**Hand-over after the visit: cordless tracked pool-cleaning robot**

The customer sells pool equipment online under its own brand and wants a tracked robot without a mains cord. It must clean the floor, walls and waterline of home pools. They plan 20,000 a year and can pay us 240 euros each, packed.

**Use**
- Covers 150 m² of floor and wall on a charge, runs 3 hours, and finds walls and steps by itself.
- Pumps at least 18 m³/h, stops 0.1 mm grit and holds 3.5 litres of debris.
- One person empties it at the pool's edge without tools.
- Works to 3 m depth, IP68, in chlorinated or salt water, and dries in full sun.

**Handling**
- At most 500 wide, 460 long and 300 mm high, and 11 kg dry.
- People haul it out by its handle while it is still full of water: allow 200 N. Allow 50 N on a full debris container.
- Children will be near. Nothing may turn while it is out of the water.

**Must fit**
- Their 25.2 V, 3 A charger, with a two-pin M12 plug. A full charge may take 5 hours.
- Their floating radio unit, whose cable ends in a four-pin M12 plug.

**Parcels and returns**
- It travels singly by courier with its battery inside, so the battery needs UN 38.3 papers. The packed robot must survive a 0.8 m drop.
- Their last cleaner came back mostly for leaks and worn running parts. Their repair desk wants to change a battery, track or brush with hand tools.

**Our side**

We are a mid-sized appliance maker with plastics and rubber presses, a toolroom, turning and milling, sheet-metal work, welding, die cutting and board assembly. Regular suppliers cover castings, extrusions, pipe, bar, springs, textiles, foam, motors, cells, seals and connectors.

## Design

## What the water and the user ask

At 3 m the water presses with 0.03 MPa. Out of the pool the load is the 200 N pull on the handle. Between these, the robot must be nearly weightless: heavy enough to sink, light enough to climb.

A 277 mm brush width at 12.3 m/min sweeps 3.4 m² a minute, so 150 m² takes about 44 minutes in perfect lanes. Three hours leave room for overlap and second passes.

## Three things in a row

The brushes lie in front, the sealed box in the middle and the filter behind. The hull around them floods. Water enters a 160 × 32 mm slot 14 mm above the floor, rises into the basket, passes two meshes and leaves through the deck.

| Choice | Taken | Alternative | Why it loses |
|---|---|---|---|
| Brush drive | Gears inside the front wheels | Its own gearmotor | Adds 425 g, a fourth sealed shaft and a driver, all out of the 240 euros |
| Pump | After the filter | Before the filter | Leaves and grit would meet a 1.5 mm tip gap |
| Electrics | One dry box | A capsule for each motor and the battery | Four closures, and wet plugs on the motor leads |
| Filter access | Lid on top | Door underneath | The user must turn over a dripping 9.8 kg robot |
| Battery | 6 in series, 4 parallel | 3 or 5 parallel | 3 give 162 Wh, or 2.3 h at 70 W; 5 are about 285 mm long in a 272 mm room, and cost six more cells |
| Track tension | Loop moulded short, polyester ply | Nylon ply | Nylon grows at least 1.3% in water: 13 mm on a 974 mm loop that is only 5.6 mm short |

The charger fixes six cells in series: 6 × 4.2 = 25.2 V.

## Holding on to a wall

Two foam blocks sit high and the battery low, so the robot rights itself. They leave it about 5 N heavy in water.

The propeller is 65 mm across with 90 mm pitch. I expect 21 m³/h at 2,700 rpm, taking 0.18 N m, or 51 W at the shaft. The motor is rated 0.25 N m and 80 W. The jet leaves a 68 mm bore at 1.6 m/s and pushes back with 5.8 kg/s × 1.6 = 9.3 N. With wet rubber at a friction of 0.6, that holds 5.6 N against the 5 N weight. Suction under the floor helps, but the margin is thin. At the waterline it is gone once 0.06 litre of the nose is in air. Larger foam blocks, short of floating the robot, carry at most 0.6 litre, and less as the battery runs down: its 21.6 V turns the 24 V motor at 3,000 × 21.6 / 24 = 2,700 rpm, with no speed to spare. The volume that emerges has to be worked out, and a stronger pump must carry any rest, which costs running time.

## Tracks that also turn the brushes

Each side has a 36 mm gearmotor giving 1.5 N m at 110 rpm. An 18-tooth pinion drives the wheel's 72-tooth ring through an idler, so the wheel can have 6 N m before losses; I rate it at 3.

| Need at one front wheel | N m |
|---|---|
| Brush, estimated 0.4 N m × 65/23 | 1.1 |
| Half the wet weight, 2.5 N × 0.085 m | 0.2 |
| Total | 1.3 |

The brush turns 2.8 times as fast as the wheel, so its fins scrub instead of rolling. They lead the track lugs by about 4 mm at a wall, and the nose stays 2 mm behind the lugs. Rubber therefore touches first, in the pool and in a carton dropped on its front.

The pinion overhangs its shaft. At the rated 3 N m the tooth load is 44 N. At the cross-pin hole, 27 mm away, that bends the 8 mm shaft to about 65 MPa, and to twice that at the 6 N m peak. The hole's edge sees about double, reversed at every turn in salt water, so the shaft's fatigue life must be worked out before release.

There is no tensioner. The short loop pulls its ply to about 25 N in each run, an estimate that allows for play and flexing stubs. The slack run may go loose at peak torque, so tooth jump needs a test.

## Keeping the box dry

The box floor spans 105 mm and is 3.5 mm thick. As a plate held at its edges it sees 0.03 × 105² / (2 × 3.5²) = 13.5 MPa; the cover, which only rests on its rim, sees about 21 before its openings are counted. That calls for glass-filled PBT; the stress at the openings' edges is still to be calculated. A 3 mm silicone cord lies in a 2.3 mm groove, squeezed 23%, under 14 screws.

Three shafts leave the box, each through a ball bearing and a twin-lip seal in the same housing. The pump motor hangs in a tower on the cover, and a pad takes its heat to the wall that the pumped water cools. A relief valve lets out gas if a cell fails.

## Filter and handle

The basket has a 70 micron mesh outside and a 180 micron mesh inside, and holds about 4.2 litres after its inlet hood. A rubber flap shuts when the pump stops. Two hooks, each about 20 mm wide with a 1.2 mm barb, join the cover to the basket: 25 N each presses on the barb with about 1 MPa.

The handle is sunk into the front wall, where a carton can't strike it. The grip's flange lies behind the shell, so the pull doesn't rest on cement. Four 4.2 mm screws pass it on to the chassis.

## What each piece is made of

At 20,000 a year moulds pay for nearly everything. Walls are mostly 2 to 3.5 mm, with draft and rounded inside corners. One wheel moulding serves all four places, which saves a mould.

| Pieces | Material | Process |
|---|---|---|
| Chassis, shell, nose, lid, handle, duct, guard, pod surrounds, outer covers | ASA, for sun | Injection moulding |
| Dry box, cover, seal housings | PBT-GF30 | Injection moulding; bearing seats bored |
| Wheels, gears, brush bearings | Acetal | Injection moulding |
| Wheel bushes, retaining discs | HDPE | Injection moulding |
| Propeller | PA6-GF30 | Injection moulding |
| Sensor pods, deck panel | PC | Injection moulding |
| Battery clamp | ABS | Injection moulding |
| Basket, inner filter, cover | PP | Injection moulding; PP mesh heat-welded in |
| Tracks, brush sleeves, flaps, skirt | EPDM | Rubber moulding; tracks over a polyester ply |
| Keypad, box gasket | Silicone | Rubber moulding |
| Brush tubes; plugs | PVC | Sawn pipe; injection moulding |
| Brush shafts | Stainless 316 | Sawn hexagon bar, turned and milled |
| Port seal; battery pads | Silicone; foam | Die cutting |
| Buoyancy blocks | Closed-cell foam | Foamed in a mould |
| Main and key boards | FR4 | Board assembly |

Bought: motors, battery pack with its papers, bearings, seals, connectors, range sensors, water probe, relief valve, ply, mesh, magnets, pins, gap pad, desiccant, potting resin and screws.

## Leads

Seven jacketed leads plug into sealed M12 sockets on the box cover: three sensor pods, the keys, the charger port, the radio port and the water probe. Inside, the leads to the cover are about 300 mm long, so it can stand beside the open box. No lead crosses a moving joint.

## Building and repairing it

1. Fit flaps, skirt, brushes and nose to the chassis.
2. Fill the dry box, close it, leak-test it, and screw it in from below.
3. Add gears, wheels, tracks and covers.
4. Plug in the shell's leads, screw the shell down, then fit basket and lid.

For a battery, the repair desk lifts the shell, takes off the pump duct, which overhangs two of the cover's screws, opens the box, takes out the board with its clamp and tilts the pack out from under the drive motors. A track change also starts with the shell, because the side covers' catches are inside the chassis. A brush needs the track and front wheel off as well. I accept that slower work for side covers without visible screws.

## Check against the brief

| Target | Verdict |
|---|---|
| 500 × 460 × 300 mm | Met: 450 × about 414 × 270 |
| 11 kg dry | Met on the estimate: 9.8 kg |
| 150 m² | Met on speed; real lanes to be tested |
| 3 h | To be tested: 216 Wh / 70 W = 3.1 h new, 2.2 h at 100 W. The controller slows the pump on the floor, though not below 18 m³/h, and must slow it by more if the waterline needs a stronger one; little is left for ageing, so 3 Ah cells instead of 2.5, 259 Wh in the same room, should be priced |
| 5 h charge | To be tested: 10 Ah / 3 A = 3.3 h plus the taper; with 3 Ah cells, 4 h plus the taper |
| 18 m³/h | To be tested: 21 expected, less what the guard's three rings and dirt on the mesh take |
| 0.1 mm grit | Not met yet: the mesh is 70 micron, but the basket rests on its inlet, and its cover on the basket, without a seal; bare mouldings won't close to 0.1 mm, and the cover has two open 4 mm air holes. Rubber lips must seal both joints, and small float valves must replace the holes: wet mesh there would trap about 0.45 litre of air under the cover, nearly enough to float the robot. Still to be worked out: what presses the basket on to its lip, as the flow lifts it, and a float that grit doesn't hold open |
| 3.5 litres | Met: 4.2 litres |
| Emptying without tools | Met: finger latch, lid, lift-out basket |
| Walls and waterline | Walls to be tested: thin grip margin, which 5% less flow, from the guard's rings or a battery running down, would use up. Waterline not met on the sum: weight grows as the nose leaves the water |
| Finding walls and steps | To be tested: sensors face forward and left; the right side is blind, and none looks down, so a drop goes unseen. Sensors for both must be added, or the controller shown to manage without |
| 3 m, IP68 | To be tested: every box is leak-tested, socket O-rings included |
| Chlorine, salt, sun | To be tested: acetal is the doubt in strong chlorine, and the 304 cross pins in salt, where 316 should replace them |
| 200 N on the handle | To be tested: the grip is estimated to reach ASA's lasting limit near 260 N |
| 50 N on the container | To be tested. The shut lid wouldn't bear this load from below; the basket is lifted only with the lid open |
| Nothing turns in air | To be tested: a dry water probe blocks all motors, and on the deck it leaves the water 77 - 12 - 34 = 31 mm before the outlet's edge does. At the waterline the brushes can turn in air until about 130 mm of the nose is out. That stays open: the buyer must say whether they may, or they need a guard. Lifted tail first, the outlet starts to leave 99 mm before the probe, and left side first 122 mm, so a second probe is needed behind the outlet and to its left. Drops between its electrodes mustn't pass for water, and the propeller must run down in time. The guard's gaps are 4.5 mm |
| Charger and radio plugs | Met in size: two-pin and four-pin M12 ports. The buyer must still name the plugs' coding and pin order |
| UN 38.3 | To be tested: the pack supplier must show the papers. At 216 Wh, over the 100 Wh limit, each parcel is class 9 dangerous goods; a courier who takes it must be found |
| 0.8 m drop | To be tested |
| Hand-tool repair | To be tested: every one of these jobs starts with lifting the shell; track and brush are slow. Wear of gears, bushes and shaft seals isn't shown; it needs a life run in gritty water |
| 20,000 a year | The processes suit it; moulds for 40,000 tracks and 80,000 wheels must be counted from cycle times |
| 240 euros | Not costed, which must be done before release; shared wheel mould, single dry box, geared brushes and 24 cells serve it |

## A child's finger and a slipping nose

With one ring the outlet guard would have 11 mm gaps, and a child's finger could reach the propeller. Three rings, each 2 mm wide, leave four gaps of (34 - 10 - 3 × 2) / 4 = 4.5 mm. They also leave 63% of the bore open, where one ring would leave 76%, and that costs some flow.

Inside the hull the water probe would stay wet until the lifted robot had drained below it. So it stands on the deck, clear of the jet and 31 mm nearer the nose than the outlet's edge: when someone hauls the robot up by its handle, the pump is switched off before the outlet leaves the water. At the waterline the probe stays wet until about 130 mm of the nose is out; up to there the brushes can turn in air. In less than 0.26 m of water it stops the robot, so a shallow step can strand it. It must sense the depth and turn back in time, which nothing in the model does yet.

The model that follows has no cure yet for the grip at the waterline, nor the basket's lips and float valves, nor the second probe. All hold up its release.

design.py (build123d, millimetres) builds the pieces and their assembly, and ends with product, the parts list, where each made piece names the folder of its shop programs. Its other words: bodies: what moves as one, the first standing still; joins: how the copies of a body hold; joints: a tree, each at 0 in the pose drawn; stops: copies that meet at the end of a range; couples: gears, screws, belts and cables; rolls: how it runs on the floor; cables: drawn only; order: each copy with the way it comes from, and how far; show: about six seconds of the product at work; along: threaded on before the wire is fixed; limbs: a latch, tab or flap that bends as part of its piece; yearly: how many are made in a year; spec: the ratings, loads, sizes and flows of such a product; drives: what moves each axis. Part 1 of 3:

FILE: design.py
"""Cordless tracked pool cleaner. It drives toward -y; its left side is +x."""

import math
from functools import cache

from build123d import *


# ---- Mouldings
WALL, DRAFT, SEAM = 2.5, 0.6, 0.3
SMALL, MEDIUM, LARGE = 2.9, 3.5, 4.2  # thread-forming screws
LAND = 7  # the length of a bore that is left without draft
CORNER, WEB_ROOT, RIB_ROOT = WALL / 2, 1.2, 1  # inside corners have a radius of half the wall, and webs and ribs nearly as much at their roots
GATE_POCKET, GATE_SINK = 6, 0.8  # room for the vestige of a neighbour's gate: diameter, depth
PILOT, CLEAR = 0.8, 0.4  # pilot hole as a share of the screw; play in a clearance hole

# ---- Skin. The skirt, from the middle of the tail round to the middle of the nose:
# x, y and z of its lower edge, height of the upright band, width and rise of the ledge above it
SKIRT = [(0, 188, 171, 41, 20, 11), (60, 188, 171, 41, 20, 11), (125, 186, 171, 41, 20, 11), (165, 175, 171, 41, 20, 11),
         (179, 140, 171, 41, 16, 11), (179, 105, 171, 41, 15, 11), (179, 85, 171, 41, 15, 11), (179, 75, 171, 41, 15, 11),
         (179, 68, 171, 24, 15, 11), (179, 61, 171, 7, 15, 10), (179, 50, 171, 6, 15, 10), (179, 0, 171, 6, 15, 10),
         (179, -70, 171, 6, 15, 10), (179, -110, 171, 6, 15, 10), (177, -140, 170, 7, 17, 11), (171, -162, 160, 9, 20, 13),
         (161, -179, 147, 11, 22, 14), (145, -192, 133, 12, 22, 14), (119, -200, 123, 11, 22, 13), (85, -203, 122, 11, 22, 12),
         (40, -203, 122, 11, 22, 12), (0, -203, 122, 11, 22, 12)]
SKIRT_LEAN, SKIRT_FOOT = 4, 100
# Level sections of the body and of the crowned deck: z, half width, front, rear
BODY = [(116, 177, -190, 181), (150, 175, -189, 179), (185, 172, -187, 177), (212, 167, -185, 173), (232, 160, -180, 168), (246, 151, -171, 160), (258, 135, -152, 145)]
DECK = [(214, 215, -285, 235), (232, 185, -240, 200), (243, 156, -198, 166), (251, 130, -148, 122), (255, 114, -104, 84)]
DECK_Z = DECK[-1][0]
# The flank is a flat facet that turns in toward the nose: its half width at FLANK_Z, and how far it is set in at each y
FLANK_X, FLANK_Z, FLANK_LEAN = 167, 178, 5
FLANK = [(0, 230), (0, 200), (0, 0), (0, -60), (0, -105), (1, -130), (6, -156), (22, -179), (52, -202), (110, -215)]
# The grey nose is a barrel that stays behind the lugs of the tracks: x, radius, and how far its centre lies behind and above the front axle
NOSE_R = [(0, 90, 7, 20), (120, 88, 5, 11), (182, 83, 0, 0)]
NOSE_REAR, NOSE_LOW, NOSE_FLANGE = -128, 22, 10
NOSE_LEDGE, LEDGE_X, FLANGE_END = (4, 2), 140, -151  # under the shell's edge each cheek ends in a ledge: its reach and thickness, and where it begins; the blunt end of the window's flange
GATE_TAB = (173, 180)  # the gate's tab under one cheek
WINDOW_W, WINDOW_Z, WINDOW_R = 288, 105, 10
NOSE_SCREW, PANEL_SCREW = (164, 132), (78, 158)  # x, z
SIDE_GUIDES, REAR_GUIDES, GUIDE_DEEP, GUIDE_PLAY = (-60, 80), (-95, -25, 25, 95), 6, 0.4  # ribs of the shell that go into the chassis

# ---- Handle: x and z of its rim, y of the shell's inner face there, x and z of the bowl behind it; from the bottom up
HANDLE = [(0, 187, -183, 0, 190), (25, 187, -183, 25, 190), (41, 187, -183, 40, 190), (48, 182, -183, 47, 190), (56, 177, -183, 55, 189),
          (72, 177, -183, 70, 188), (98, 176, -182, 92, 187), (113, 183, -181, 104, 191), (115, 196, -180, 108, 200), (109, 216, -178, 104, 215),
          (90, 229, -176, 88, 228), (50, 233, -175, 50, 232.8), (20, 234, -175, 20, 233.8), (0, 234, -175, 0, 233.8)]
BOWL_BAND, BOWL_Z = 10, 215
BOWL = [(-157, 0.97, 0.9), (-148, 0.92, 0.72), (-142, 0.86, 0.48), (-140, 0.8, 0.25)]  # y, share of width and height
GRIP_Z, GRIP_T, GRIP_LIP, PANEL_X = 204, 3, 11, 114
GRIP_STEP = (-180, 3.5)  # the pocket's step under the grip: the y at which it lies at GRIP_Z, and its draft
GRIP_SEAT, GRIP_FLANGE, GRIP_TONGUE = 5.2, 3.4, (160, 165)  # depth and width of the flange behind the shell; width of the tongue, and -y of its end
HANDLE_SCREWS, HANDLE_SCREW_Y, HANDLE_TAB_Z = (-54, -18, 18, 54), -131, 228

# ---- Deck
PANEL_SIZE, PANEL_AT, PANEL_T, PANEL_SINK = (174, 110, 40), (-23, -10), 2, 1.6
PANEL_Z = DECK_Z - PANEL_SINK
KEYS_AT, KEY_PITCH, KEY_D, KEY_ROOT = (-80, -10), 32, 21, 11.5
TRAY, TRAY_Z, KEYPAD_Z, VENT = (34, 96, 15), 241.5, 248, (5, 1)  # under the keys: floor of the tray, seat of the keypad, width and depth of its vents
KEY_BOARD_Z, RESIN_Z, RESIN_COVER = 243, 247, 1.5  # the potted button board
SPOUT, SPOUT_Y, SPOUT_Z = (18, 22, 3), 3, 234  # the resin round the board's plug. Its opening passes the lead's M12 plug, and lies off centre, so that it fits one way
MAGNET, MAGNET_Z, KEYS_LEAD = (3, 2), 248.5, 4  # 28 mT at the Hall switch, and 69 with the key down
PUMP_AT, OUTLET_D, RIM_D, RIM_Z, SPOKES = (0, -12), 68, 90, 261, 5
WELL_Z, WELL_R, GUARD_SCREW_R, SPOKE_H = 246, 44, 40, 8
SPRUE_AT, SPRUE_D = (PUMP_AT[0], PUMP_AT[1] - GUARD_SCREW_R), 4.6  # the stub of the shell's sprue stands free in the well, under the guard's rim
PANEL_GATE, GUARD_GATE = (-53, -10), OUTLET_D / 2 + 1.35  # the gates under the deck panel and, at that radius, under the guard's ring
TETHER_AT, TETHER_CAP, CHARGE_AT, CHARGE_CAP, PORT_THREAD = (97, -72), (25, 13), (94, -10), (34, 12), 16
PROBE_AT = (-88, -77)  # the water probe: clear of the jet, and nearer the nose than the outlet, so that it leaves the water first
KEEPER, TETHER_KEEPER, CHARGE_KEEPER = (7, 3), (28, 0), (26, 4)  # the caps' straps: width and thickness; length, and rise of the end
NUT_SEAT_Z, CHARGE_Z = DECK_Z - 3.2, DECK_Z + 0.8  # the charging socket squeezes the port seal by a fifth
LID_Y, LID_Z, LID_GAP = 50, 224, 0.6
HUMP_AT, HUMP, HUMP_Z = (0, 60), (130, 96, 30), 261
HINGE, HINGE_X, HINGE_PIN, LUG_T, LUG_REACH, LID_OPEN, STOP_Z = (177, 228), 60, 3, 4, 9.5, 100, 221
LATCH_W, LATCH_T, LATCH_GAP, LATCH_FOOT, LATCH_BARB, CATCH_Z = 16, 2, 4.6, 231, 2.3, (245.5, PANEL_Z - WALL)  # a U-spring with a finger tab
LATCH_TURN, BARB = 6, 0.8  # the turn of the tab that frees the lid; the barb of clips

# ---- Sensor pods
TWIN_L, SINGLE_L, POD_W, POD_H, POD_WALL = 64, 44, 27, 17, 2
POD_LEAD = 0.9  # the chamfer that leads a pod into its cup, and clears the cup's corner
POD_GROOVE = (4, 0.65)  # a groove in each end of a cup takes the vestige of the pod's gate: width, and room
EYE_D, EYE_X, VALLEY = 18, 18, (8, 5)
TWIN_SCREWS, SINGLE_SCREWS = [(0, 9), (0, -9)], [(17.5, 0), (-17.5, 0)]
BUMP_Y, BUMP_FACE, BUMP_FOOT = -197, [(42, 132), (32, 175)], [(72, 127), (40, 185)]  # the trapezoid round the nose pod: x, z
NOSE_POD_Z, FLANK_POD, TAIL_POD, POD_PROUD = 156, (161, -110, 200), (122, 191), 4
BULGE_Z = (-15, POD_H - 3)

# ---- Running gear
WHEELBASE, AXLE_Z = 240, 85
FRONT_AXLE = -WHEELBASE / 2
TRACK_IN, TRACK_W, TRACK_R, TRACK_T = 183, 41, 77.5, 3.5  # inner edge, width, inside radius, band
TRACK_SPAN = WHEELBASE - 2.8  # as moulded: it is 0.6% short of the wheels, which draws its ply taut with about 25 N
PLY, PLY_AT = (38, 0.6), 1.7  # a loop of polyester cord fabric in the band sets its length, keeps it in water, and takes the pull: width and thickness, depth from the inside
LUGS, LUG_H, LUG_ROOT, STEP = 45, 4, 4.5, (24, 4, 2.2)  # the step beside each lug: width, length, height
RIM_TEETH, RIM_TOOTH, TEETH_X = 46, 4.5, (196, 219.5)  # two to a lug
DISC_R, CAP_R, FACE_X = 77, 32, 225
HUB_X, BUSH_D, BUSH_FLANGE, STUB_D, STUB_BORE, STUB_L = 179, 26.5, (34, 3), 22, 17, 28
COVER_X, COVER_SCREW_R, COVER_HOLE, CAP_LEGS, CAP_LEG_W, CAP_CATCH = 215, 25, 36, 3, 9, -6  # seat of a wheel cover, and the legs of its cap
CAP_SEAM = 0.65  # the seam round a hub cap takes the vestige of its gate
SIDE_X, RECESS, RECESS_DEEP = 223.5, [(29, 17), (48, 58)], 3.5  # side cover's face; its trapezoid recesses
CLIP_Y, CLIP_Z, CLIP_W, CLIP_T = 24, 62, 10, 2.4

# ---- Gears
MODULE, PRESSURE, BACKLASH, GEAR_X, GEAR_W = 2, 20, 0.3, 184, 7
RING_Z, INNER_Z, PINION_Z, IDLER_Z, BRUSH_GEAR_Z = 72, 65, 18, 17, 23
IDLER_Y = FRONT_AXLE + MODULE * (RING_Z + IDLER_Z) / 2
MOTOR_Y = IDLER_Y + MODULE * (IDLER_Z + PINION_Z) / 2
IDLER_PIN, IDLER_PIN_X = (8, 40), 176.4
HUB_D, HUB_BORE, HUB_WEB = 15, 15, 3  # the hub of pinions and propeller: diameter, depth of its bore, web under the screw
CROSS_PIN, CROSS_PIN_AT, SHAFT_TAP = (3, 14), 12.5, 10.5  # the pin that drives a pinion, and the tapped hole, from the shaft's end

# ---- Brushes
# The sleeve is drawn as moulded; its tube stretches it by SLEEVE_STRETCH. The floor then bends the fins by 1.8, and at a wall they lead the lugs by 3.9: they scrub, and start the climb
BRUSH_ANGLE, BRUSH_R, FINS, BRUSH_X = 223, 57.4, 20, (2.5, 141)  # the angle about the front axle, from +y toward +z
BRUSH_OFFSET = MODULE * (INNER_Z - BRUSH_GEAR_Z) / 2
BRUSH_Y = FRONT_AXLE + BRUSH_OFFSET * math.cos(math.radians(BRUSH_ANGLE))
BRUSH_Z = AXLE_Z + BRUSH_OFFSET * math.sin(math.radians(BRUSH_ANGLE))
TUBE_D, TUBE_WALL, PLUG_FLANGE, PLUG_DEEP, SLEEVE_STRETCH = 75, 2, 2, 12, 0.8
TUBE_L = BRUSH_X[1] - BRUSH_X[0] - 2 * PLUG_FLANGE
SHAFT_X, SHAFT_L, SHAFT_AF, SHAFT_FLATS, SHAFT_CHAMFER = 0.5, 190, 10, (7, 7), 0.5
INNER_JOURNAL, OUTER_JOURNAL = (7.95, 14), (9.8, 20)  # diameter, length
SHANK, SHANK_LEAD = (9.9, 24), 30  # round where the inner plug lies, so that a roller's two hexagons needn't agree; the angle that leads the hexagon in
EAR_R, EAR_ANGLE, EAR_T = 29, BRUSH_ANGLE - 90, 3.8  # the screw of a brush bush stands clear of the gear
BRUSH_BUSH_D, BRUSH_BOSS_X = 17, 180.5
SUPPORT_T, SUPPORT_SCREWS, SUPPORT_BOSS, SUPPORT_Z = 3, (-149, -133), 7.4, 131  # the centre support's head sits in a socket of the hood, screwed from above

# ---- Chassis
FLOOR_Z, TUB_Z, TUB_X, TUB_REAR, TUB_CORNER, TUB_WALL, TAIL_R = 14, 170.8, 179, 187, 57, 3, 83
HOOD_R, HOOD_END = 61, 108.3
BULKHEAD_Y, BULKHEAD_T, BULKHEAD_Z = -162, 3.5, (146, 166)
SHELL_PILLARS = [(146, -109, 218), (150, 105, 195)]  # x, y, top
BOX_PILLARS = [(160, -62, 111), (160, 39, 111)]
BRACE_Z, WEB_Z, STUB_RIB = 180, 110, (132, 8)  # tops of the front pillars' braces and of the rear ones' webs; y and depth of the rib behind a rear stub
INLET, INLET_Y, THROAT_Z = (160, 32), 108, 58
DRAIN, DRAIN_X, PLUG_D = (30, 44), 119, 4
SKIRT_RING, SKIRT_Z = (194, 74), 1
SKIRT_PLUGS = [(x, y) for x in (-75, -25, 25, 75) for y in (-30, 30)]
DRAIN_PLUGS = [(x, -DRAIN[1] / 2 - 7) for x in (-11, 11)]

# ---- Dry box
BOX_Y, BOX, BOX_WALL, BOX_Z, BOX_TOP = -23.5, (272, 107, 8), 3.5, 21, 130  # the room at its rim
GASKET_D, GASKET_OUT, GROOVE, FLANGE_OUT, BOX_SCREW_OUT = 3, 4.2, (4, 2.3), 16, 11.5
BOX_SCREWS = [(x, BOX_Y + s * (BOX[1] / 2 + BOX_SCREW_OUT)) for x in (-130, -78, -26, 26, 78, 130) for s in (1, -1)]
BOX_SCREWS += [(s * (BOX[0] / 2 + BOX_SCREW_OUT), BOX_Y) for s in (1, -1)]
MOTOR_X, PUMP_Z = 135, 180  # the motors' faces
MOTOR_PILOT, MOTOR_PCD, MOTOR_SHAFT, MOTOR_FLAT = 22, 28, 8, 7  # flange of a 36 mm planetary gearmotor, and of the pump motor
SHAFT_PLAY = 0.02  # the motors' shafts are ground to 8 f7, a slip fit in their bearings
GEARMOTOR, GEARMOTOR_SHAFT, PUMP_MOTOR, PUMP_SHAFT = (36, 39.5, 57, 14), 38, (57, 62), 56
STATOR, GAP_PAD = (-10, -48), 3  # the pump motor's laminations, from its face; the pad that takes their heat to the tower, which the pump's water cools
SEAT, HOUSING, HOUSING_T, HOUSING_SCREW, RING_D = 13, 47, 4, 18, 37  # the seal housing, and its seat above a motor's face
BEARING, BEARING_SEAT, O_RING = (8, 16, 5), 15.94, (39, 2)  # 688 bearing and lip seal
SOCKETS = {"nose pod": (-60, -58), "tether": (60, -58), "flank pod": (88, -58), "tail pod": (88, 8), "keys": (-88, -58), "charge": (60, 8), "water probe": (-88, 8), "relief valve": (-60, 8)}
SOCKET_TAIL, SOCKET_NUT, SOCKET_RING, PLUG_BODY, PLUG_TOP = 15, (19, 3), (17, 1), 14.5, 39.5  # M12 panel socket with an M16 x 1.5 tail, and its moulded plug
BATTERY, BATTERY_Y, PAD_T = (228, 70, 39), -39, 2
BATTERY_Z = BOX_Z + BOX_WALL + PAD_T
CLAMP, CLAMP_Z, CLAMP_LEGS, CLAMP_FOOT = (264, 56, 9), BATTERY_Z + BATTERY[2] + PAD_T, [(x, y) for x in (-124, 124) for y in (-63, -31)], 38
BOARD, BOARD_Y, BOARD_Z, BOARD_T = (216, 54), -47, 78, 1.6
BOARD_SCREWS = [(x, y) for x in (-103, 0, 103) for y in (-22, 22)]
PLUGS = {"battery": (-88, -18), "charge": (-72, -18), "pump": (-34, 18), "pump hall": (-14, 20), "right motor": (-66, 20), "left motor": (66, 20),
         "keys": (26, -21), "nose pod": (44, -21), "tether": (59, -21), "flank pod": (74, -21), "tail pod": (89, -21), "water probe": (98, 9)}
BUTTON_BOARD, LAMP_Y = (25, 87, 10.5), 25
FOAM, FOAM_H, FOAM_AT, FOAM_POSTS = (37, 114, 6), 80, (124, -23), [(0, -35), (0, 35)]  # they leave it about 5 N heavy in water

# ---- Pump
DUCT_Z, DUCT_LEG_R, DUCT_FOOT = (216, 243), 50, 147
PROP_D, BLADES, PROP_PITCH, BLADE_T, CHORDS = 65, 4, 90, 2, [(5, 4), (12, 11), (20, 19), (27, 25), (34, 30)]  # radius, width seen from above

# ---- Filter basket
BASKET, BASKET_Z, BASKET_WALL, BASKET_DRAFT = (274, 106, 22), (22, LID_Z - 2), 2, 1
MESH_T, NEST, BAR = 0.3, 4, 7
INLET_HOOD, HOOK_W, HOOK_L, HOOK_CATCH, HOOK_BARB = (176, 60, 6), 20, 16, -10.5, 1.2
BASKET_COVER, BASKET_GRIP_H = (BASKET[0] + 4, BASKET[1], BASKET[2] + 2), 27  # the cover closes the shell's opening; the lid stops its handle from rising
BAIL_W, BAIL_T, BAIL_SPAN = 16, 3.4, (124, 84)  # the loop handle: its strap, and its opening at the foot and at the top
FLAP, FLAP_Y, FLAP_T, FLAP_ROOT, FLAP_PLUGS = (170, 51, 4), -3.5, 1.5, -19, [(x, -23) for x in (-60, -20, 20, 60)]

ADD, CUT, KEEP = Mode.ADD, Mode.SUBTRACT, Mode.INTERSECT
SIDES = (1, -1)


# ======== Features. Each is added to, or cut from, the part that is being built, at its current locations.

def tan(degrees):
    return math.tan(math.radians(degrees))


def polar(radius, degrees):
    return radius * math.cos(math.radians(degrees)), radius * math.sin(math.radians(degrees))


def mirrored(points):
    """Places on both sides of x = 0."""
    return [(side * x, *rest) for x, *rest in points for side in SIDES]


def cone(d, z0, z1, draft=DRAFT):
    """A round body, d across at z0, that narrows toward z1."""
    start = Plane((0, 0, z0), x_dir=(1, 0, 0), z_dir=(0, 0, z1 - z0))
    length = abs(z1 - z0)
    return Solid.make_cone(d / 2, d / 2 - length * tan(draft), length, start) if draft else Solid.make_cylinder(d / 2, length, start)


def outline(w, h, r, z=0):
    wire = Wire.make_rect(w, h, Plane.XY.offset(z))
    return wire.fillet_2d(r, wire.vertices()) if r else wire


def grown(size, by):
    w, h, r = size
    return w + 2 * by, h + 2 * by, r + by if r else 0


def block(size, z0, z1, draft=DRAFT):
    """A body of (width, length, corner radius) at z0 that narrows toward z1."""
    return Solid.make_loft([outline(*size, z0), outline(*grown(size, -abs(z1 - z0) * tan(draft)), z1)], ruled=True)


def brick(x0, x1, y0, y1, z0, z1):
    return Solid.make_box(x1 - x0, y1 - y0, z1 - z0, Plane((x0, y0, z0)))


def tube(d, bore, tip, root):
    """A boss or sleeve, d across at its tip; both its faces are drafted."""
    return cone(d, tip, root, -DRAFT).cut(cone(bore + 0.1, tip, root))


def boss(screw, tip, root):
    return tube(2.1 * screw, PILOT * screw, tip, root)


def rib(points, t, root):
    """An upright rib in the XZ plane, t thick at the height root and drafted away from it."""
    slope = math.copysign(tan(DRAFT), sum(z - root for _, z in points))
    faces = [Wire.make_polygon([(x, side * (t / 2 - (z - root) * slope), z) for x, z in points]) for side in SIDES]
    return Solid.make_loft(faces, ruled=True)


def rounded(points, rounds):
    """A polygon. rounds gives a radius to some of its corners, by their numbers."""
    face = Face(Wire.make_polygon(points))
    for k, radius in (rounds or {}).items():
        face = face.fillet_2d(radius, [face.vertices().sort_by_distance(Vector(points[k]))[0]])
    return face


def prism(points, plane, length, rounds=None):
    return Solid.extrude(plane * rounded(points, rounds), plane.z_dir * length)


def peg(d, z0, z1, mode=ADD, draft=DRAFT):
    add(cone(d, z0, z1, draft), mode=mode)


def hole(d, z0, z1):
    peg(d, z0, z1, CUT, 0)


def pilot(screw, mouth, floor):
    peg(PILOT * screw + 0.1, mouth, floor, CUT)


def pad(size, z0, z1, mode=ADD, draft=DRAFT):
    add(block(size, z0, z1, draft), mode=mode)


def turned(points, mode=ADD, rounds=None):
    """Revolves a section of (radius, z) about Z."""
    add(Solid.revolve(rounded([(r, 0, z) for r, z in points], rounds), 360, Axis.Z), mode=mode)


def flatted(d, flat, z0, z1):
    """A round body with a flat toward +x, as a motor's shaft has."""
    return cone(d, z0, z1, 0).cut(brick(flat - d / 2, d, -d, d, z0, z1))


def shaft_seat(mouth):
    """Cuts the seat of a motor's shaft: a drafted lead, then a straight land with the flat."""
    land, floor = mouth + HUB_BORE - LAND, mouth + HUB_BORE
    add(flatted(MOTOR_SHAFT + 0.05, MOTOR_FLAT + 0.05, land, floor), mode=CUT)
    peg(MOTOR_SHAFT + 0.05, land, mouth, CUT, -1)
    hole(4 + CLEAR, floor, floor + HUB_WEB)


def inside_corners(solid, width):
    """The sharp inside edges of a solid, between faces of that mean width or more."""
    sides = {}
    for face in solid.faces():
        if 2 * face.area > width * sum(edge.length for edge in face.edges()):
            for edge in face.edges():
                sides.setdefault(edge, []).append((face, edge))
    corners = []
    for (first, edge), (second, _) in (pair for pair in sides.values() if len(pair) == 2):
        a, b = first.normal_at(edge @ 0.5), second.normal_at(edge @ 0.5)
        if a.get_angle(b) > 30 and a.cross(b).dot(edge % 0.5) < 0:
            corners.append(edge)
    return corners


def blend(builder, radius, where=lambda at: True, width=4):
    """Rounds the inside corners that the part has so far. where picks among them, by the middle of each."""
    fillet([edge for edge in inside_corners(builder.part, width) if where(edge @ 0.5)], radius)


def eased(solid, radius, end=0, axis=Axis.Z):
    """The solid with the rim of its lowest (0) or highest (-1) face rounded."""
    return solid.fillet(radius, solid.faces().sort_by(axis)[end].edges())


def on_side(side, x, y, z=AXLE_Z, angle=0):
    """The place of a piece whose z points out to that side, and whose x is turned by angle from +y toward +z."""
    return Plane((side * x, y, z), x_dir=(0, *polar(1, angle)), z_dir=(side, 0, 0)).location


def bulkhead(z, side):
    """The y of the bulkhead's front (-1) or rear (1) face at that height."""
    return BULKHEAD_Y + side * (BULKHEAD_T / 2 - (z - 4 - HOOD_END) * tan(DRAFT))


def facing_front(x, y, z):
    return Plane((x, y, z), x_dir=(1, 0, 0), z_dir=(0, -1, 0)).location


# ======== The skin

def ring(half):
    """A closed smooth outline, symmetric about x = 0, from the control points of its half at +x."""
    half = [Vector(p) for p in half]
    points = half + [Vector(-p.X, p.Y, p.Z) for p in half[-2::-1]]
    spans = len(points) - 3
    return Wire([Edge.make_bspline(points, [0] * 3 + list(range(spans + 1)) + [spans] * 3, 3)])


def along(half, k):
    """The direction of a half outline at its k-th control point."""
    if k in (0, len(half) - 1):
        return Vector(-1 if k else 1, 0, 0)
    return ((half[k + 1] - half[k]).normalized() + (half[k] - half[k - 1]).normalized()).normalized()


def inward(rows, depth, axis=Vector(0, 0, 1), capped=True):
    """Rows of control points, moved into the body by depth. The end rows stay flat; a capped end sinks."""
    moved = []
    for i, row in enumerate(rows):
        moved.append([])
        for k, point in enumerate(row):
            normals = [along(row, k).cross(rows[j + 1][k] - rows[j][k]).normalized() for j in (i - 1, i) if 0 <= j < len(rows) - 1]
            if len(normals) == 2:
                way = (normals[0] + normals[1]) / (1 + normals[0].dot(normals[1]))
            elif i and capped:
                way = -axis
            else:
                level = normals[0] - axis * normals[0].dot(axis)
                way = level / level.dot(level)
            moved[-1].append(point + way * depth)
    return moved


def lofted(rows, ruled=False):
    return Solid.make_loft([ring(row) for row in rows], ruled)


def plan(z, w, front, rear):
    points = [(0, rear), (0.3 * w, rear), (w - 55, rear - 2), (w - 12, rear - 13), (w, rear - 52), (w, 0), (w, front + 70),
              (w - 7, front + 28), (w - 35, front + 5), (w - 78, front + 1), (0.2 * w, front), (0, front)]
    return [Vector(x, y, z) for x, y in points]


def flank_row(z):
    w = FLANK_X - (z - FLANK_Z) * tan(FLANK_LEAN)
    return [Vector(x, y, z) for x, y in [(0, FLANK[0][1]), (w / 2, FLANK[0][1]), *[(w - inset, y) for inset, y in FLANK], (0, FLANK[-1][1])]]


def skirt_row(place):
    """The skirt's edge, moved: place gives (inset, z) from (z, band, ledge, rise)."""
    edge = [Vector(x, y, 0) for x, y, *_ in SKIRT]
    moves = [place(*row[2:]) for row in SKIRT]
    return [edge[k] + along(edge, k).cross(Vector(0, 0, inset)) + Vector(0, 0, z) for k, (inset, z) in enumerate(moves)]


@cache
def body(depth=0):
    return lofted(inward([plan(*row) for row in BODY], depth, capped=False))


@cache
def skirt(depth=0):
    lean = tan(SKIRT_LEAN)
    rows = [skirt_row(lambda z, b, w, r: ((SKIRT_FOOT - z) * lean, SKIRT_FOOT)), skirt_row(lambda z, b, w, r: (b * lean, z + b)),
            skirt_row(lambda z, b, w, r: (b * lean + w, z + b + r)), skirt_row(lambda *_: (42, LID_Z - 0.5))]
    solid = lofted(inward(rows, depth), ruled=True)
    if depth < WALL:
        return solid
    return solid.fillet(CORNER, [ShapeList(edge for edge in solid.edges() if edge.is_closed).sort_by(Axis.Z)[1]])  # the corner between band and ledge


@cache
def under_edge(rise=0, reach=8):
    """All that lies under the lower edge of the white body, as far inward as reach."""
    rows = [skirt_row(lambda *_: (-14, SKIRT_FOOT - 12)), skirt_row(lambda z, *_: (-9, z + rise)), skirt_row(lambda z, *_: (reach, z + rise)), skirt_row(lambda *_: (30, SKIRT_FOOT - 6))]
    return lofted(rows, ruled=True)


def over_edge(rise, reach=8, out=4, foot=SKIRT_FOOT + 10):
    """The room of the white body, from just outside it, without what lies under its edge."""
    return lofted([skirt_row(lambda *_: (-out, foot)), skirt_row(lambda *_: (-out, 190))], ruled=True).cut(under_edge(rise, reach))


@cache
def crown(depth=0):
    """The white body without its skirt."""
    with BuildPart() as solid:
        add(lofted(inward([plan(*row) for row in DECK], depth)))
        add(brick(-195, 195, -200, 195, SKIRT_FOOT, DECK[0][0] + 2))
        add(body(depth), mode=KEEP)
        add(lofted(inward([flank_row(SKIRT_FOOT), flank_row(RIM_Z)], depth, capped=False), ruled=True), mode=KEEP)
        if depth >= WALL:  # the corner between the deck and the walls
            fillet(solid.edges().filter_by(lambda edge: edge.is_closed).sort_by_distance((0, HINGE[0], DECK_Z))[0], WALL)
    return solid.part


@cache
def skin(depth=0):
    """The white body as one solid, or the room at that depth under its surface."""
    with BuildPart() as solid:
        add(crown(depth))
        add(skirt(depth))
    return solid.part


@cache
def blended_skin():
    """The white body, with the corner between ledge and flank rounded."""
    return skin().fillet(CORNER, inside_corners(skin(), 0))


def barrel(depth=0):
    """The grey nose as one solid, or the room at that depth under its surface."""
    end, r = NOSE_R[-1][0] + 2 + depth, NOSE_R[-1][1] - 0.3 - 1.1 * depth
    half = [(x, radius - depth, back, rise) for x, radius, back, rise in NOSE_R[:-1]] + [(end, r, 0, 0)]
    sections = [(-x, *rest) for x, *rest in half[:0:-1]] + half
    return Solid.make_loft([on_side(1, x, FRONT_AXLE + back, AXLE_Z + rise) * Wire.make_circle(radius) for x, radius, back, rise in sections])


# ======== Shell, lid and nose

NOSE_POD = facing_front(0, BUMP_Y - POD_PROUD + POD_H, NOSE_POD_Z)
FLANK_POD_AT = on_side(1, *FLANK_POD)
TAIL_FACE = SKIRT[5][0] - (TAIL_POD[1] - SKIRT[5][2]) * tan(SKIRT_LEAN)
TAIL_POD_AT = on_side(1, TAIL_FACE, *TAIL_POD) * Rot(-SKIRT_LEAN, 0, 0) * Pos(0, 0, POD_PROUD + 1 - POD_H)


def stadium(length, by=0):
    return grown((length, POD_W, POD_W / 2 - 0.5), by)


def pod_hole(length):
    """The opening that a pod's cup passes through."""
    return block(stadium(length, POD_WALL + 0.6), -POD_WALL - 1, 4 * POD_H, 0)


def flank_holes():
    return [FLANK_POD_AT * pod_hole(TWIN_L), on_side(1, TAIL_FACE - 8, *TAIL_POD) * pod_hole(SINGLE_L)]


def handle_prism(gap=0, taper=0):
    """The handle's outline, with a gap round it, through the front wall. The gap narrows by taper toward the rear."""
    rows = [[Vector(x, y, z) for x, z, *_ in HANDLE] for y in (-215, -160)]
    return lofted([inward(rows, -by, Vector(0, 1, 0), capped=False)[k] for k, by in enumerate((gap, gap - taper))], ruled=True)


def front_opening(gap=0):
    """The arch in the shell that takes the handle and the nose panel."""
    arch = [(0, 60), (60, 60), (PANEL_X + 2, 60), (PANEL_X + 1, 100), (PANEL_X + 0.6, 150), (PANEL_X + 0.3, 183), *[row[:2] for row in HANDLE[8:]]]
    arch[6] = (PANEL_X + 0.3, arch[6][1])
    rows = [[Vector(x, y, z) for x, z in arch] for y in (-260, -160)]
    return lofted(inward(rows, -gap, Vector(0, 1, 0), capped=False), ruled=True)


def sunk(depth=0):
    """What is sunk into the shell from above: the lid's bay, the panel's bed, the two steps of the tray for the keys, the outlet's well."""
    bay = [(LID_Y - depth, LID_Z - depth), (230, LID_Z - depth), (230, 280), (LID_Y - depth - 1, 280)]
    return [prism(bay, Plane.YZ.offset(-200), 400, {0: CORNER + depth}),
            Pos(*PANEL_AT) * block(grown(PANEL_SIZE, SEAM + depth), PANEL_Z - depth, 265, -2),
            Pos(*KEYS_AT) * block(grown(TRAY, depth), KEYPAD_Z - depth, 264, -1),
            Pos(*KEYS_AT) * eased(block(grown(BUTTON_BOARD, RESIN_COVER + 0.2 + depth), TRAY_Z - depth, 264, -1), CORNER + depth),
            Pos(*PUMP_AT) * eased(cone(2 * (WELL_R + depth), WELL_Z - depth, 263, -1), CORNER + depth)]


def hinge_lug(points, x, root, t=LUG_T):
    return Location((x, HINGE[0], HINGE[1]), (0, 0, 90)) * rib(points, t, root)


def catch_slot(end=LID_Y + 1):
    """The latch catches in it, and the air under the deck leaves by it."""
    return brick(-LATCH_W / 2 - 1, LATCH_W / 2 + 1, LID_Y - 4, end, *CATCH_Z)


def shell_guides():
    """Ribs inside the skirt, whose bevelled ends go into the chassis. They place the shell over its screws."""
    def guide(top):
        low, step = TUB_Z - GUIDE_DEEP, TUB_Z + 0.6
        return rib([(-7, low), (-2, low), (0, low + 3), (0.05, step), (8, step), (8, top), (-7 - (top - low) * tan(DRAFT), top)], 1.3 + 2 * (top - low) * tan(DRAFT), top)
    x, y = TUB_X - TUB_WALL - GUIDE_PLAY, TUB_REAR - TUB_WALL - GUIDE_PLAY
    places = [Location((side * x, at, 0), (0, 0, 90 - 90 * side)) for side in SIDES for at in SIDE_GUIDES] + [Location((at, y, 0), (0, 0, 90)) for at in REAR_GUIDES]
    return [place * guide(LID_Z - 2) for place in places]


def make_shell():
    bay, bed, *wells = sunk(WALL)
    with BuildPart() as room:
        add(crown(WALL))
        add(bay, mode=CUT)
        fillet(room.edges(Select.NEW), CORNER)
        add(skirt(WALL))
        add(bed, mode=CUT)
        for well in wells:
            add(well, mode=CUT)
            fillet(room.edges(Select.NEW), CORNER)
        add(shell_guides(), mode=CUT)
        places = mirrored(SHELL_PILLARS)  # the bosses over the pillars have gussets fore, aft and to the flank
        add([Pos(x, y) * boss(LARGE, top, DECK_Z) for x, y, top in places], mode=CUT)
        add([Location((x, y, 0), (0, 0, 90 * side)) * rib([(3, top + 3), (20, top + 30), (3, top + 30)], 1.8, top + 30) for x, y, top in places for side in SIDES], mode=CUT)
        add([Pos(x, y) * rib([(math.copysign(a, x), top + z) for a, z in ((3, 15), (30, 15), (30, 30), (3, 30))], 1.8, top + 30) for x, y, top in places], mode=CUT)
        with Locations(TETHER_AT, CHARGE_AT, PROBE_AT):  # seats of the sockets' and the probe's nuts
            peg(29, DECK_Z - 1, NUT_SEAT_Z, CUT)
        with Locations(*[(x, HANDLE_SCREW_Y) for x in HANDLE_SCREWS]):
            add(boss(MEDIUM, HANDLE_TAB_Z, DECK_Z), mode=CUT)
            add(rib([(3, HANDLE_TAB_Z + 3), (36, DECK_Z), (3, DECK_Z)], 1.6, DECK_Z), rotation=(0, 0, 90), mode=CUT)
    with BuildPart() as shell:
        add(blended_skin())
        add(sunk(), mode=CUT)
        with Locations(SPRUE_AT):
            peg(SPRUE_D, WELL_Z, DECK_Z)
        with BuildSketch(Plane((0, INLET_Y, LID_Z))):
            RectangleRounded(*grown(BASKET_COVER, 0.5))
        extrude(amount=2 * WALL, both=True, mode=CUT)
        for x in (HINGE_X, -HINGE_X):  # a fork for each hinge, and the wall that stops the lid
            add([hinge_lug([(-5, -16), (7.5, -18), (7, -5), (3.5, 4), (-2, 4), (-4, 1)], x + side * (LUG_T + SEAM), -12) for side in SIDES])
            with Locations((x, HINGE[0] + 5.6)):
                pad((2 * LUG_T, WALL, 0), STOP_Z - 11, STOP_Z)
        add(room.part, mode=CUT)
        add(under_edge().cut(*shell_guides()), mode=CUT)
        add(front_opening(SEAM), mode=CUT)
        add(catch_slot(), mode=CUT)
        with Locations(PUMP_AT):
            hole(OUTLET_D + 1, WELL_Z - 4, WELL_Z + 1)
            with PolarLocations(GUARD_SCREW_R, 3, 90):
                hole(SMALL + CLEAR, WELL_Z - 4, WELL_Z + 1)
            with PolarLocations(GUARD_GATE, 3):  # the guard goes on in any of three turns
                peg(GATE_POCKET, WELL_Z - GATE_SINK, WELL_Z + 1, CUT, -3)
        with Locations(PANEL_GATE):
            peg(GATE_POCKET, PANEL_Z - GATE_SINK, PANEL_Z + 1, CUT, -3)
        with Locations((KEYS_AT[0], KEYS_AT[1] + SPOUT_Y)):
            pad(grown(SPOUT, SEAM), TRAY_Z - 4, TRAY_Z + 1, CUT, 0)
        bed = Pos(*PANEL_AT) * block(grown(PANEL_SIZE, SEAM - 0.05), PANEL_Z + 0.5, PANEL_Z - VENT[1], 2)
        add(bed & Pos(*KEYS_AT) * block((VENT[0], 2 * PANEL_SIZE[1], 0), DECK_Z, KEYPAD_Z), mode=CUT)  # grooves from the tray to the panel's seam, fore and aft
        with Locations(TETHER_AT, CHARGE_AT, PROBE_AT):
            hole(PORT_THREAD + 0.2, DECK_Z - 4, DECK_Z + 1)
        add(flank_holes(), mode=CUT)
        with Locations(on_side(1, 0, *HINGE)):
            hole(HINGE_PIN, -HINGE_X - 8, HINGE_X + 8)
    return shell.part


def hump(depth=0):
    """The raised finger grip at the front of the lid."""
    return Pos(*HUMP_AT) * block(grown(HUMP, -2 * depth), DECK_Z - 6, HUMP_Z - depth, 60)


LUG_TAIL = polar(LUG_REACH, LID_OPEN - math.degrees(math.asin((HINGE[1] - STOP_Z) / LUG_REACH)))  # it meets the stop wall


def latch_taper(front, rear):
    """The latch's width: it narrows downward, where the mould's halves shut on each other."""
    w, widest = LATCH_W / 2, HUMP_Z - WALL / 2
    half = [(w - (widest - LATCH_FOOT) * tan(3.5), LATCH_FOOT - 1), (w, widest), (w - 0.1, HUMP_Z + 1)]
    return prism(half + [(-x, z) for x, z in half[::-1]], Plane.XZ.offset(-rear), rear - front)


def make_lid():
    y = LID_Y + LID_GAP
    with BuildPart() as room:
        add([crown(WALL), hump(WALL)])
        for side in SIDES:  # the hump's front wall, each side of the latch
            wall = [(y - 1, DECK_Z - WALL - 1), (y + 1.8, DECK_Z - WALL - 1), (y + 2, HUMP_Z), (y - 1, HUMP_Z)]
            add(prism(wall, Plane.YZ.offset(side * (LATCH_W / 2 + 1.5)), side * HUMP[0] / 2), mode=CUT)
        add([hinge_lug([(-76, 24), (-30, 1), (-16, -2.5), (-6, -2.5), (-6, 30), (-76, 30)], x, 30, 3) for x in (HINGE_X, -HINGE_X)], mode=CUT)  # ribs from the hinges
        fillet([edge for edge in room.edges(Select.NEW) if edge.length > 10], RIB_ROOT)
        add(brick(-200, 200, LID_Y - 5, 200, LID_Z - 1, 280), mode=KEEP)
    with BuildPart() as lid:
        add(skin())
        add(hump())
        add([hinge_lug([(-17, -3.5), (LUG_TAIL[0] + 0.2, -4), LUG_TAIL, (2, 11), (-17, 13)], x, -4) for x in (HINGE_X, -HINGE_X)])
        fillet([edge for edge in lid.edges(Select.NEW) if edge.length > 10], RIB_ROOT)
        add(room.part, mode=CUT)
        add(prism([(y, LID_Z + 0.4), (y + 0.7, LID_Z), (y + 6, LID_Z), (y + 7, LID_Z + LID_GAP), (200, LID_Z + LID_GAP), (200, 280), (y, 280)], Plane.YZ.offset(-200), 400), mode=KEEP)
        tip, barb, inner, rear = y - LATCH_BARB, CATCH_Z[1] - 0.4, y + LATCH_T, y + LATCH_T + LATCH_GAP
        add(brick(-LATCH_W / 2 - 1.5, LATCH_W / 2 + 1.5, y - 1, rear + 0.3, DECK_Z - WALL, HUMP_Z + 1), mode=CUT)
        latch = [(y, HUMP_Z), (y, barb), (tip, barb), (tip, barb - 0.8), (y, barb - 4.2), (y, LATCH_FOOT), (rear + LATCH_T, LATCH_FOOT), (rear + LATCH_T + 0.3, HUMP_Z), (rear + 0.3, HUMP_Z),
                 (rear, LATCH_FOOT + LATCH_T), (inner + 0.15, LATCH_FOOT + LATCH_T), (inner - 0.15, HUMP_Z)]
        add(prism(latch, Plane.YZ.offset(-LATCH_W), 2 * LATCH_W, {5: 3.8, 6: 3.8, 9: 1.8, 10: 1.8}) & latch_taper(y - 5, y + 15))
        with Locations(on_side(1, 0, *HINGE)):
            hole(HINGE_PIN + 0.25, -HINGE_X - 3, -HINGE_X + 3)
            hole(HINGE_PIN + 0.25, HINGE_X - 3, HINGE_X + 3)
        blend(lid, RIB_ROOT, lambda at: y + 1 < at.Y < y + 3 and at.Z > DECK_Z - WALL - 0.5 and abs(at.X) > LATCH_W, 0)  # behind the hump's front wall
    return lid.part


def bump(depth=0):
    """The trapezoid that carries the nose pod."""
    def section(corners, y, side, top):
        (x0, z0), (x1, z1) = corners
        wire = Wire.make_polygon([(x0 - side, y, z0), (x1 - side, y, z1 - top), (side - x1, y, z1 - top), (side - x0, y, z0)])
        return wire.fillet_2d(12 - top, wire.vertices().group_by(Axis.Z)[-1])
    return Solid.make_loft([section(BUMP_FACE, BUMP_Y + depth, 0.4 * depth, 0.5 * depth), section(BUMP_FOOT, BUMP_Y + 19 + depth, 0.4 * depth, 0.5 * depth)], ruled=True)


def make_nose_panel():
    def edges(y, x):
        return Wire.make_polygon([(-x, y, 110), (x, y, 110), (x - 0.2, y, 185), (100, y, 195), (-100, y, 195), (0.2 - x, y, 185)])
    with BuildPart() as room:
        add([body(WALL), skirt(WALL), eased(bump(WALL), CORNER, axis=Axis.Y)])
        with Locations(*[facing_front(x, 0, z) for x, z in mirrored([PANEL_SCREW])]):
            add(boss(MEDIUM, -bulkhead(PANEL_SCREW[1], -1), 195), mode=CUT)
        add(brick(-125, 125, -230, -140, 100, 205), mode=KEEP)
    with BuildPart() as panel:
        add([body(), skirt()])
        add(Solid.make_loft([edges(y, PANEL_X + (y + 180) * tan(DRAFT)) for y in (-150, -220)], ruled=True), mode=KEEP)
        blend(panel, WALL, width=0)
        add(eased(bump(), CORNER, axis=Axis.Y))
        blend(panel, CORNER, width=0)
        add(room.part, mode=CUT)
        add(under_edge(), mode=CUT)
        add(handle_prism(SEAM), mode=CUT)
        add(NOSE_POD * pod_hole(TWIN_L), mode=CUT)
        blend(panel, WEB_ROOT, lambda at: abs(abs(at.X) - PANEL_SCREW[0]) < 5)
    return panel.part


def window(by=0):
    """The brush window, wider toward the front."""
    return facing_front(0, 0, WINDOW_Z - 70) * block(grown((WINDOW_W, 140, WINDOW_R), by - 0.8), -FRONT_AXLE, 230, -1.5)


def make_nose():
    end = NOSE_R[-1][0]
    with BuildPart() as room:
        add(barrel(WALL))
        add(window(WALL - 1), mode=CUT)
        fillet([edge for edge in room.edges(Select.NEW) if (edge @ 0.5).Y < NOSE_REAR], CORNER)
        add(barrel(NOSE_FLANGE))
        add(brick(-LEDGE_X - 10, LEDGE_X + 10, FLANGE_END, NOSE_REAR, 0, AXLE_Z))
        add(over_edge(-SEAM - NOSE_LEDGE[1], out=6, foot=SKIRT_FOOT + 20).cut(brick(-LEDGE_X, LEDGE_X, -230, 230, 0, 230)), mode=CUT)
        with Locations(*[facing_front(x, 0, z) for x, z in mirrored([NOSE_SCREW])]):
            add(boss(LARGE, -bulkhead(NOSE_SCREW[1], -1), 205), mode=CUT)
    with BuildPart() as nose:
        add(barrel())
        add(prism([(end, NOSE_REAR), (end - 1, -220), (1 - end, -220), (-end, NOSE_REAR)], Plane.XY.offset(NOSE_LOW), 160), mode=KEEP)
        draft = [(NOSE_REAR, NOSE_LOW - 1), (NOSE_REAR, NOSE_LOW + 0.2), (-220, NOSE_LOW + 1.4), (-220, NOSE_LOW - 1)]
        add([prism(draft, Plane.YZ.offset(x), 400 * way) for x, way in zip(GATE_TAB, (-1, 1))], mode=CUT)
        add(room.part, mode=CUT)
        add(window(-1), mode=CUT)
        add(over_edge(-SEAM, NOSE_LEDGE[0]), mode=CUT)  # the white body stands on the nose, which ends just inside it
    return nose.part


# ======== Handle

def bowl(depth=0):
    rim = [Vector(x, y, z) for x, z, y, *_ in HANDLE]
    rows = [[Vector(p.X, -200, p.Z) for p in rim], rim, [Vector(x, y + BOWL_BAND, z) for _, _, y, x, z in HANDLE]]
    rows += [[Vector(x * wide, y, BOWL_Z + (z - BOWL_Z) * high) for *_, x, z in HANDLE] for y, wide, high in BOWL]
    wires = [ring(row) for row in inward(rows, depth, Vector(0, 1, 0))]
    solid = Solid(Shell([Face(wires[0]), *Shell.make_loft(wires[:3], ruled=True).faces(), *Shell.make_loft(wires[2:]).faces(), Face(wires[-1])]))
    return solid.fix()


def over_grip_step(half, front, rear, top):
    """What lies above the pocket's step."""
    at, draft = GRIP_STEP
    return prism([*[(y, GRIP_Z + (y - at) * tan(draft)) for y in (front, rear)], (rear, top), (front, top)], Plane.YZ.offset(-half), 2 * half)


def make_handle_pocket():
    with BuildPart() as grip_seat:
        add(over_grip_step(130, -210, -165, 245))
        add(body(GRIP_SEAT), mode=CUT)
    with BuildPart() as pocket:
        add(bowl())
        with Locations(facing_front(0, 0, HANDLE_TAB_Z - 1.5)):
            pad((2 * HANDLE_SCREWS[-1] + 14, 3.6, 0), 162, -HANDLE_SCREW_Y - 7, draft=0.55)
        blend(pocket, CORNER, lambda at: at.Y > -150 and at.Z < HANDLE_TAB_Z - 2)  # under the tab
        add(bowl(WALL), mode=CUT)
        add(body(), mode=KEEP)
        add(grip_seat.part, mode=CUT)
        blend(pocket, CORNER, lambda at: at.Y < GRIP_STEP[0] and at.Z < GRIP_Z - 10, 0)  # behind the lower rim
        with Locations(*[(x, HANDLE_SCREW_Y) for x in HANDLE_SCREWS]):
            hole(MEDIUM + CLEAR, HANDLE_TAB_Z - 4, HANDLE_TAB_Z + 1)
    return pocket.part


def make_handle_grip():
    """The fingers' pull goes through its flange into the back of the shell. Its tongue is cemented on top of the pocket, and keeps the lip from tilting."""
    mouth = [[Vector(x * (1 - lip / PANEL_X), y, z - lip) for x, z, *_ in HANDLE] for y, lip in ((-190, GRIP_LIP - 3), (-168, GRIP_LIP + 3))]
    with BuildPart() as pocket_room:
        with Locations(facing_front(0, 0, BOWL_Z + 20)):
            pad((GRIP_TONGUE[0], 30, 0), 190, GRIP_TONGUE[1], draft=2)
        add(handle_prism(-0.35, -0.6), mode=CUT)
        add(body(GRIP_SEAT).cut(pocket_room.part), mode=Mode.REPLACE)
    with BuildPart() as flange:
        add(handle_prism(GRIP_FLANGE, 0.6))
        add(body(WALL + 0.1), mode=KEEP)
        add(handle_prism(-WALL), mode=CUT)
        add(pocket_room.part, mode=CUT)
    with BuildPart() as grip:
        add(handle_prism())
        add(body(), mode=KEEP)
        add(body(GRIP_T), mode=CUT)
        add(lofted(mouth, ruled=True), mode=CUT)
        add(flange.part)
        add(brick(-130, 130, -210, -160, GRIP_Z + SEAM, 245), mode=KEEP)
    return grip.part


# ======== Deck

def key_places():
    return GridLocations(0, KEY_PITCH, 1, 3)


def make_deck_panel():
    with BuildPart() as panel:
        with BuildSketch():
            RectangleRounded(*PANEL_SIZE)
        extrude(amount=PANEL_T)
        chamfer(panel.edges().group_by(Axis.Z)[-1], 0.6)
        with Locations((PUMP_AT[0] - PANEL_AT[0], PUMP_AT[1] - PANEL_AT[1])):
            Hole(GUARD_SCREW_R + 3.4)
        with Locations((KEYS_AT[0] - PANEL_AT[0], KEYS_AT[1] - PANEL_AT[1])), key_places():
            Hole(KEY_D / 2 + SEAM)
    return panel.part


def make_keypad():
    """The panel clamps its rim. It is flooded from the pool and shut off from the hull, so that neither depth nor suction presses the keys.
    Each key brings a magnet nearer to a Hall switch."""
    top = PANEL_Z + PANEL_T + 0.6
    with BuildPart() as keypad:
        with Locations(KEYS_AT):
            pad(grown(TRAY, -0.3), KEYPAD_Z, PANEL_Z + 0.2)
            pad(grown(TRAY, -2.6), KEYPAD_Z, PANEL_Z - 1, CUT)
            pad((VENT[0], TRAY[1], 0), KEYPAD_Z, PANEL_Z - 2, CUT)  # notches in the rim, at the shell's grooves
            with GridLocations(0, KEY_PITCH, 1, 2):  # webs, so that each key moves alone
                pad((TRAY[0] - 3, 2.4, 0), PANEL_Z - 0.5, KEYPAD_Z)
            with key_places():
                turned([(0, PANEL_Z), (KEY_D / 2, PANEL_Z), (KEY_D / 2 - 0.1, top), (0, top)], rounds={2: 0.8})
                peg(MAGNET[0] + 3.5, PANEL_Z - 1, MAGNET_Z, draft=3)
                hole(MAGNET[0] + 0.05, MAGNET_Z, MAGNET_Z + MAGNET[1])
    return keypad.part


def make_button_board():
    with BuildPart() as board:
        with BuildSketch():
            RectangleRounded(*BUTTON_BOARD)
        extrude(amount=BOARD_T)
    return board.part

def make_key_potting():
    """Resin, cast round the button board and its finished lead in a mould of its own. The tested module is bedded in the tray on silicone, which shuts the opening."""
    top = KEY_BOARD_Z + BOARD_T
    with BuildPart() as resin:
        add(eased(block(grown(BUTTON_BOARD, RESIN_COVER), TRAY_Z, RESIN_Z, -1), CORNER))
        with Locations((0, SPOUT_Y)):
            pad(SPOUT, TRAY_Z, SPOUT_Z, draft=3)
        pad(BUTTON_BOARD, KEY_BOARD_Z, top, CUT, 0)
        pad((12, 7, 0), KEY_BOARD_Z, KEY_BOARD_Z - 7.5, CUT, 0)
        hole(KEYS_LEAD + 0.1, SPOUT_Z, KEY_BOARD_Z)
        with key_places(), Locations((1.5, 0)):
            pad((8, 4.5, 0), top, top + 1.5, CUT, 0)
        with Locations((2, LAMP_Y)):
            pad((8, 2.5, 0), top, top + 1.5, CUT, 0)
    return resin.part


def make_outlet_guard():
    r, seat, top = OUTLET_D / 2, PANEL_Z + PANEL_T - WELL_Z, RIM_Z - WELL_Z
    foot = top - SPOKE_H
    with BuildPart() as guard:
        turned([(r + 0.3, 0), (r + 2.4, 0), (r + 2.6, top - 2.5), (RIM_D / 2 - 4, top - 2.5), (RIM_D / 2 - 2.2, seat), (RIM_D / 2, seat), (RIM_D / 2 - 2.5, top), (r + 0.1, top), (r, foot - 1)], rounds={2: CORNER, 3: CORNER, 6: 3})
        with PolarLocations(GUARD_SCREW_R, 3, 90):
            add(tube(6, PILOT * SMALL, 0, top - 2))
        with PolarLocations(r + 3, 3, 90):
            pad((3, 4, 0), 0, top - 2, draft=-DRAFT)
        for inner in (14.5, 21, 27.5):  # rings with gaps of 4.5, too narrow for a child's finger
            turned([(inner, foot), (inner + 2, foot), (inner + 1.8, top - 1), (inner + 0.2, top - 1)])
        with PolarLocations(0, SPOKES, 90):
            add(rib([(8, foot), (r + 1, foot), (r + 1, top - 1), (8, top - 1)], 2.4, foot))
        turned([(0, top - 2.2), (7, top - 2.2), (7.3, foot), (10, foot), (9.7, top), (0, top)], rounds={1: 1, 4: 2.5})
        blend(guard, RIB_ROOT, lambda at: math.hypot(at.X, at.Y) < r + 0.5 and foot < at.Z < top - 3, 0)  # the spokes' roots
    return guard.part


def make_port_seal():
    """The red ring under the charging cap, with the tab that pulls it off."""
    with BuildPart() as seal:
        with BuildSketch():
            Circle(CHARGE_CAP[0] / 2 + 3)
            with Locations((0, CHARGE_CAP[0] / 2 + 6)):
                RectangleRounded(12, 24, 4)
            Circle(PORT_THREAD / 2 + 0.1, mode=CUT)
        extrude(amount=1)
    return seal.part


# ======== Sensor pods

def pod(length, eyes, screws, valley):
    """A cup, open at the back; its sensors are sealed units, glued into the eyes."""
    def groove(depth):
        half, deep = VALLEY
        return prism([(0, POD_H - deep - depth), (2 * half, POD_H + deep - depth), (-2 * half, POD_H + deep - depth)], Plane.XZ.offset(-POD_W), 2 * POD_W, {0: POD_WALL / 2 + depth})
    with BuildPart() as room:
        add(eased(block(stadium(length, -POD_WALL), 0, POD_H - POD_WALL, 1), POD_WALL / 2, -1))
        if valley:
            add(groove(1.2 * POD_WALL), mode=CUT)
        with Locations(*screws):
            add(tube(5.6, PILOT * SMALL, 0, POD_H), mode=CUT)
    with BuildPart() as cup:
        pad(stadium(length), 0, POD_H, draft=1)
        fillet(cup.edges().group_by(Axis.Z)[-1], 1.5)
        chamfer(cup.edges().group_by(Axis.Z)[0], POD_LEAD)
        if valley:
            add(groove(0), mode=CUT)
        add(room.part, mode=CUT)
        with Locations(*eyes):
            hole(EYE_D + 0.1, POD_H - POD_WALL, POD_H)
    return cup.part


def make_twin_pod():
    return pod(TWIN_L, [(EYE_X, 0), (-EYE_X, 0)], TWIN_SCREWS, True)


def make_single_pod():
    return pod(SINGLE_L, [(0, 0)], SINGLE_SCREWS, False)


def pod_cup(length, screws, lead, top):
    """Adds the cup that a pod is screwed into, with a hole that passes the plug of its lead."""
    add(eased(block(stadium(length, POD_WALL + 0.1), -POD_WALL, top, -1), 1.5 * POD_WALL))
    add(eased(block(stadium(length, 0.15), 0, top + 1, -1), POD_WALL / 2), mode=CUT)
    with Locations(*screws):
        hole(SMALL + CLEAR, -POD_WALL, 0)
    pad((length + 2 * POD_GROOVE[1], POD_GROOVE[0], 0), POD_LEAD / 2, top + 1, CUT, -DRAFT)
    with Locations((lead, 0)):
        hole(PLUG_BODY + 0.7, -POD_WALL, 0)


def make_pod_bezel():
    seat = POD_H - POD_PROUD
    with BuildPart() as bezel:
        pad(stadium(TWIN_L, 3.8), seat, seat + 2, draft=15)
        pod_cup(TWIN_L, TWIN_SCREWS, EYE_X, seat + 2)
    return bezel.part


def make_pod_collar():
    seat = POD_H - POD_PROUD - 1
    with BuildPart() as collar:
        pad(stadium(SINGLE_L, 4.5), seat, seat + 3, draft=25)
        pod_cup(SINGLE_L, SINGLE_SCREWS, 0, seat + 3)
    return collar.part


def bulge(depth=0):
    """The white bulge round the forward pod on the left flank."""
    foot, top = BULGE_Z
    return Solid.make_loft([Pos(-6, 0) * outline(*stadium(TWIN_L + 15, 8 - depth), foot), outline(*stadium(TWIN_L, 5.7 - depth), top - depth)], ruled=True)


def make_pod_fairing():
    with BuildPart() as fairing:
        add(bulge())
        add(bulge(POD_WALL), mode=CUT)
        add(FLANK_POD_AT.inverse() * blended_skin(), mode=CUT)
        pod_cup(TWIN_L, TWIN_SCREWS, -EYE_X, BULGE_Z[1])
    return fairing.part


# ======== Chassis

def tub_x(z):
    return TUB_X - (TUB_Z - z) * tan(DRAFT)


def tub(depth=0):
    """The chassis as one solid that runs on forward, or the room in it."""
    def level(z):
        rear = TUB_REAR - depth - (TUB_Z - z) * tan(2)
        return Pos(0, rear - 240) * outline(2 * (tub_x(z) - depth), 480, TUB_CORNER - depth, z)
    with BuildPart() as solid:
        with BuildSketch(Plane.YZ):
            with Locations((-FRONT_AXLE, AXLE_Z)):
                Circle(TAIL_R - depth)
            with Locations((-FRONT_AXLE, AXLE_Z)):
                Rectangle(400, 2 * TAIL_R, align=(Align.MAX, Align.CENTER))
                Rectangle(700, 100, align=(Align.CENTER, Align.MIN))
        extrude(amount=200, both=True)
        add(Solid.make_loft([level(FLOOR_Z + depth), level(TUB_Z + depth)], ruled=True), mode=KEEP)
    return solid.part


def hood(depth=0):
    """The room of the brushes, open below and in front, grown by depth."""
    r = HOOD_R + depth
    rear, end = Vector(polar(r, 2)), Vector(-math.sqrt(r ** 2 - (HOOD_END - BRUSH_Z) ** 2), HOOD_END - BRUSH_Z)
    with BuildPart() as solid:
        with BuildSketch(Plane((0, BRUSH_Y, BRUSH_Z), x_dir=(0, 1, 0), z_dir=(1, 0, 0))):
            with BuildLine():
                ThreePointArc(rear, (0, r), end)
                Polyline(end, (-140, end.Y), (-140, -BRUSH_Z), (rear.X + (rear.Y + BRUSH_Z) * tan(2), -BRUSH_Z), rear)
            make_face()
        extrude(amount=200, both=True)
        if not depth:
            pad((2 * (tub_x(FLOOR_Z) - 2.2), 700, 0), FLOOR_Z - 15, 130, KEEP, 0.55)
    return solid.part


def pillar_bore(top):
    """The inside of a hollow pillar at its top; the screw goes up through it."""
    return 13 if top > 150 else 9.5


def pillars():
    return mirrored(SHELL_PILLARS + BOX_PILLARS)


def clip_slots():
    return [on_side(side, 0, y, AXLE_Z + up * (CLIP_Z - 0.5)) for side in SIDES for y in (CLIP_Y, -CLIP_Y) for up in SIDES]


def hull_room():
    """The room in the chassis, behind the hood and above the shelf that shuts it off from the brushes."""
    with BuildPart() as room:
        add(tub(TUB_WALL))
        add(hood(TUB_WALL), mode=CUT)
        add(brick(-200, 200, -300, BRUSH_Y - 20, 0, HOOD_END + TUB_WALL), mode=CUT)
        fillet([edge for edge in room.edges().filter_by(Axis.X) if edge.center().Z < TUB_Z and edge.center().Y > -200], TUB_WALL)
        fillet([edge for edge in room.edges() if abs(edge.center().X) > 100 and edge.bounding_box().max.Z < TUB_Z and edge.center().Y > -290], 2)
    return room.part
